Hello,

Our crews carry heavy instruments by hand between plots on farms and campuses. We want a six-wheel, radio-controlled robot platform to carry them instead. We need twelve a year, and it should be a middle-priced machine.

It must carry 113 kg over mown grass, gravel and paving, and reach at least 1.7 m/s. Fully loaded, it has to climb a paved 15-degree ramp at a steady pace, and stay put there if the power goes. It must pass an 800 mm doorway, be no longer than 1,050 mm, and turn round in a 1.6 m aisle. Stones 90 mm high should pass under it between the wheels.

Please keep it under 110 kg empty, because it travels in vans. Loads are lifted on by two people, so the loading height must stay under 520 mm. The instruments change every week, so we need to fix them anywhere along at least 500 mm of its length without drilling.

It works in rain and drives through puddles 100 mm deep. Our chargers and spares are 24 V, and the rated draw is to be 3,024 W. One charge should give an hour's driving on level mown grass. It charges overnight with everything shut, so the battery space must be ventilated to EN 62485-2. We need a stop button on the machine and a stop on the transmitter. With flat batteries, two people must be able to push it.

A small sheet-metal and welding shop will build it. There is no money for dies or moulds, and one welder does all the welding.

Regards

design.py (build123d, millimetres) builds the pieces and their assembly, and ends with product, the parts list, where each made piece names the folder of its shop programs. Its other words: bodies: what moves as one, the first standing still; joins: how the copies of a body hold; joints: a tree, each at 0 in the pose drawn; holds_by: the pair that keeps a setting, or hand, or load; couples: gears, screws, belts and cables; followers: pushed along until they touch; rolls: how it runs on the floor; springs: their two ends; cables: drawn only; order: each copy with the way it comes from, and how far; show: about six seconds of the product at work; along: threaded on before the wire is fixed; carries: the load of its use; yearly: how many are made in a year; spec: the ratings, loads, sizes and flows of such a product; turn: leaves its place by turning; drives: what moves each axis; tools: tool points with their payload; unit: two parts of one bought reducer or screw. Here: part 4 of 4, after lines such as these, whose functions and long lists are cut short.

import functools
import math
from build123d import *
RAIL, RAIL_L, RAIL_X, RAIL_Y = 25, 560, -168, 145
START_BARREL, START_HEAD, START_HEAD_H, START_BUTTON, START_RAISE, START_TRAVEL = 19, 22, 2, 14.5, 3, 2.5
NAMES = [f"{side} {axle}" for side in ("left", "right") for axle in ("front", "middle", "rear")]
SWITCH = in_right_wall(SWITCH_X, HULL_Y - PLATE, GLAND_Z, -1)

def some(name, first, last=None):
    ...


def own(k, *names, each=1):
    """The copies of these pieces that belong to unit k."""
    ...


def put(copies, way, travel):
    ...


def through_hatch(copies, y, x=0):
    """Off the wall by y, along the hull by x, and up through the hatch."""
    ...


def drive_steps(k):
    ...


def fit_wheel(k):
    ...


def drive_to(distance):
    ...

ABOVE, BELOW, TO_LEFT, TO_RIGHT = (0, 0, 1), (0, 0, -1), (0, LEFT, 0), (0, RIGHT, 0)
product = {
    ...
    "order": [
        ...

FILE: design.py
        put(some("Sealing washer", 1, 2), TO_LEFT, 30), put(some("Contactor nut", 1, 2), TO_LEFT, 30),
        through_hatch(["Breaker-1", *some("Breaker stud", 1, 2)], -80), put(some("Breaker screw", 1, 2), TO_RIGHT, 30), through_hatch(some("Unit nut", 7, 8), -80),
        through_hatch(["Main switch-1", *some("Main switch stud", 1, 2)], -80), put(["Main switch nut-1"], TO_RIGHT, 30),
        {**put(["Main switch key-1"], TO_RIGHT, 30), "turn": {"at": SWITCH.position, "axis": [0, 1, 0], "angle": 90}},
        put(["Stop button body-1", "Stop button head-1"], TO_RIGHT, 30), through_hatch(["Stop button nut-1"], -60, 40), through_hatch(["Stop button contacts-1"], -60, 40),
        put(["Start button body-1", "Start button head-1"], TO_RIGHT, 50), through_hatch(["Start button nut-1"], -60),
        through_hatch(["Charging socket-1"], -60), put(["Charging socket nut-1", "Aerial-1"], TO_RIGHT, 30), put(["Charging socket cap-1"], TO_RIGHT, 30), through_hatch(["Aerial nut-1"], -80),
        put(some("Cable gland", 1, 3), TO_LEFT, 30), through_hatch(some("Gland nut", 1, 3) + some("Cable clip", 1, 3), 70, 85),
        put(some("Cable gland", 4, 6), TO_RIGHT, 30), through_hatch(some("Gland nut", 4, 6) + some("Cable clip", 4, 6), -70, 85),
        *[step for k in range(6) for step in drive_steps(k)],
        *[step for k in range(6) for step in fit_wheel(k)],
        *[through_hatch(copies, -40) for copies in (some("Cable lug", 1, 4), *[own(k, "Feed lug", "Fuse holder") for k in (0, 1)], some("Stud washer", 1, 4), some("Stud nut", 1, 4), some("Feed fuse", 1, 2))],
        *[through_hatch(copies, 30) for copies in (some("Cable lug", 5, 6), ["Return diode-1", *some("Diode tab", 1, 2)], some("Stud washer", 5, 6), some("Stud nut", 5, 6))],
        put(some("Motor plug", 1, 6), ABOVE, 140),  # the cables' crimped contacts pass the glands, and then snap into the plugs
        put(["Battery mat-1"], ABOVE, 240), *[put(own(k, "Battery", "Battery handle") + own(k, "Battery post", each=2), ABOVE, 240) for k in (0, 1)],
        {"group": "strap", "steps": [{"put": ["Battery strap-1"]}, put(some("Strap pad", 1, 2), BELOW, 160)]},
        {"put": ["@strap"], "path": [[0, 0, 160], [10, 0, 0], [0, 0, 70]]}, put(some("Strap screw", 1, 4), ABOVE, 220),
        *[put(some(name, 1, 4), ABOVE, 60) for name in ("Post lug", "Spring washer", "Post bolt", "Post boot")],
        put(["Lid gasket-1"], ABOVE, 30), put(["Lid-1"], ABOVE, 30), put(some("Lid screw", 1, 6), ABOVE, 30),
        put(some("Rail screw", 1, 6), ABOVE, 30), put(some("Rail", 1, 2), (1, 0, 0), RAIL_L),
    ],
    "show": [
        {"move": {"start button": START_TRAVEL}, "seconds": 0.2},
        {"move": {"start button": 0}, "seconds": 0.2},
        {"move": drive_to(2000), "seconds": 2.2},
        {"move": drive_to(0), "seconds": 2.2},
        {"move": {"stop button": 5, "main switch": 90}, "seconds": 0.4},
        {"move": {f"{name} lever": 90 for name in NAMES}, "seconds": 0.6},
        {"move": {"main switch": 0, "stop button": 0, **{f"{name} lever": 0 for name in NAMES}}, "seconds": 0.6},
    ],
    "spec": {"grams": 97500, "size": [940, None, None], "volts": 24, "watts": 3024},  # drawn from the batteries at rated load, for 1920 W at the wheels
}
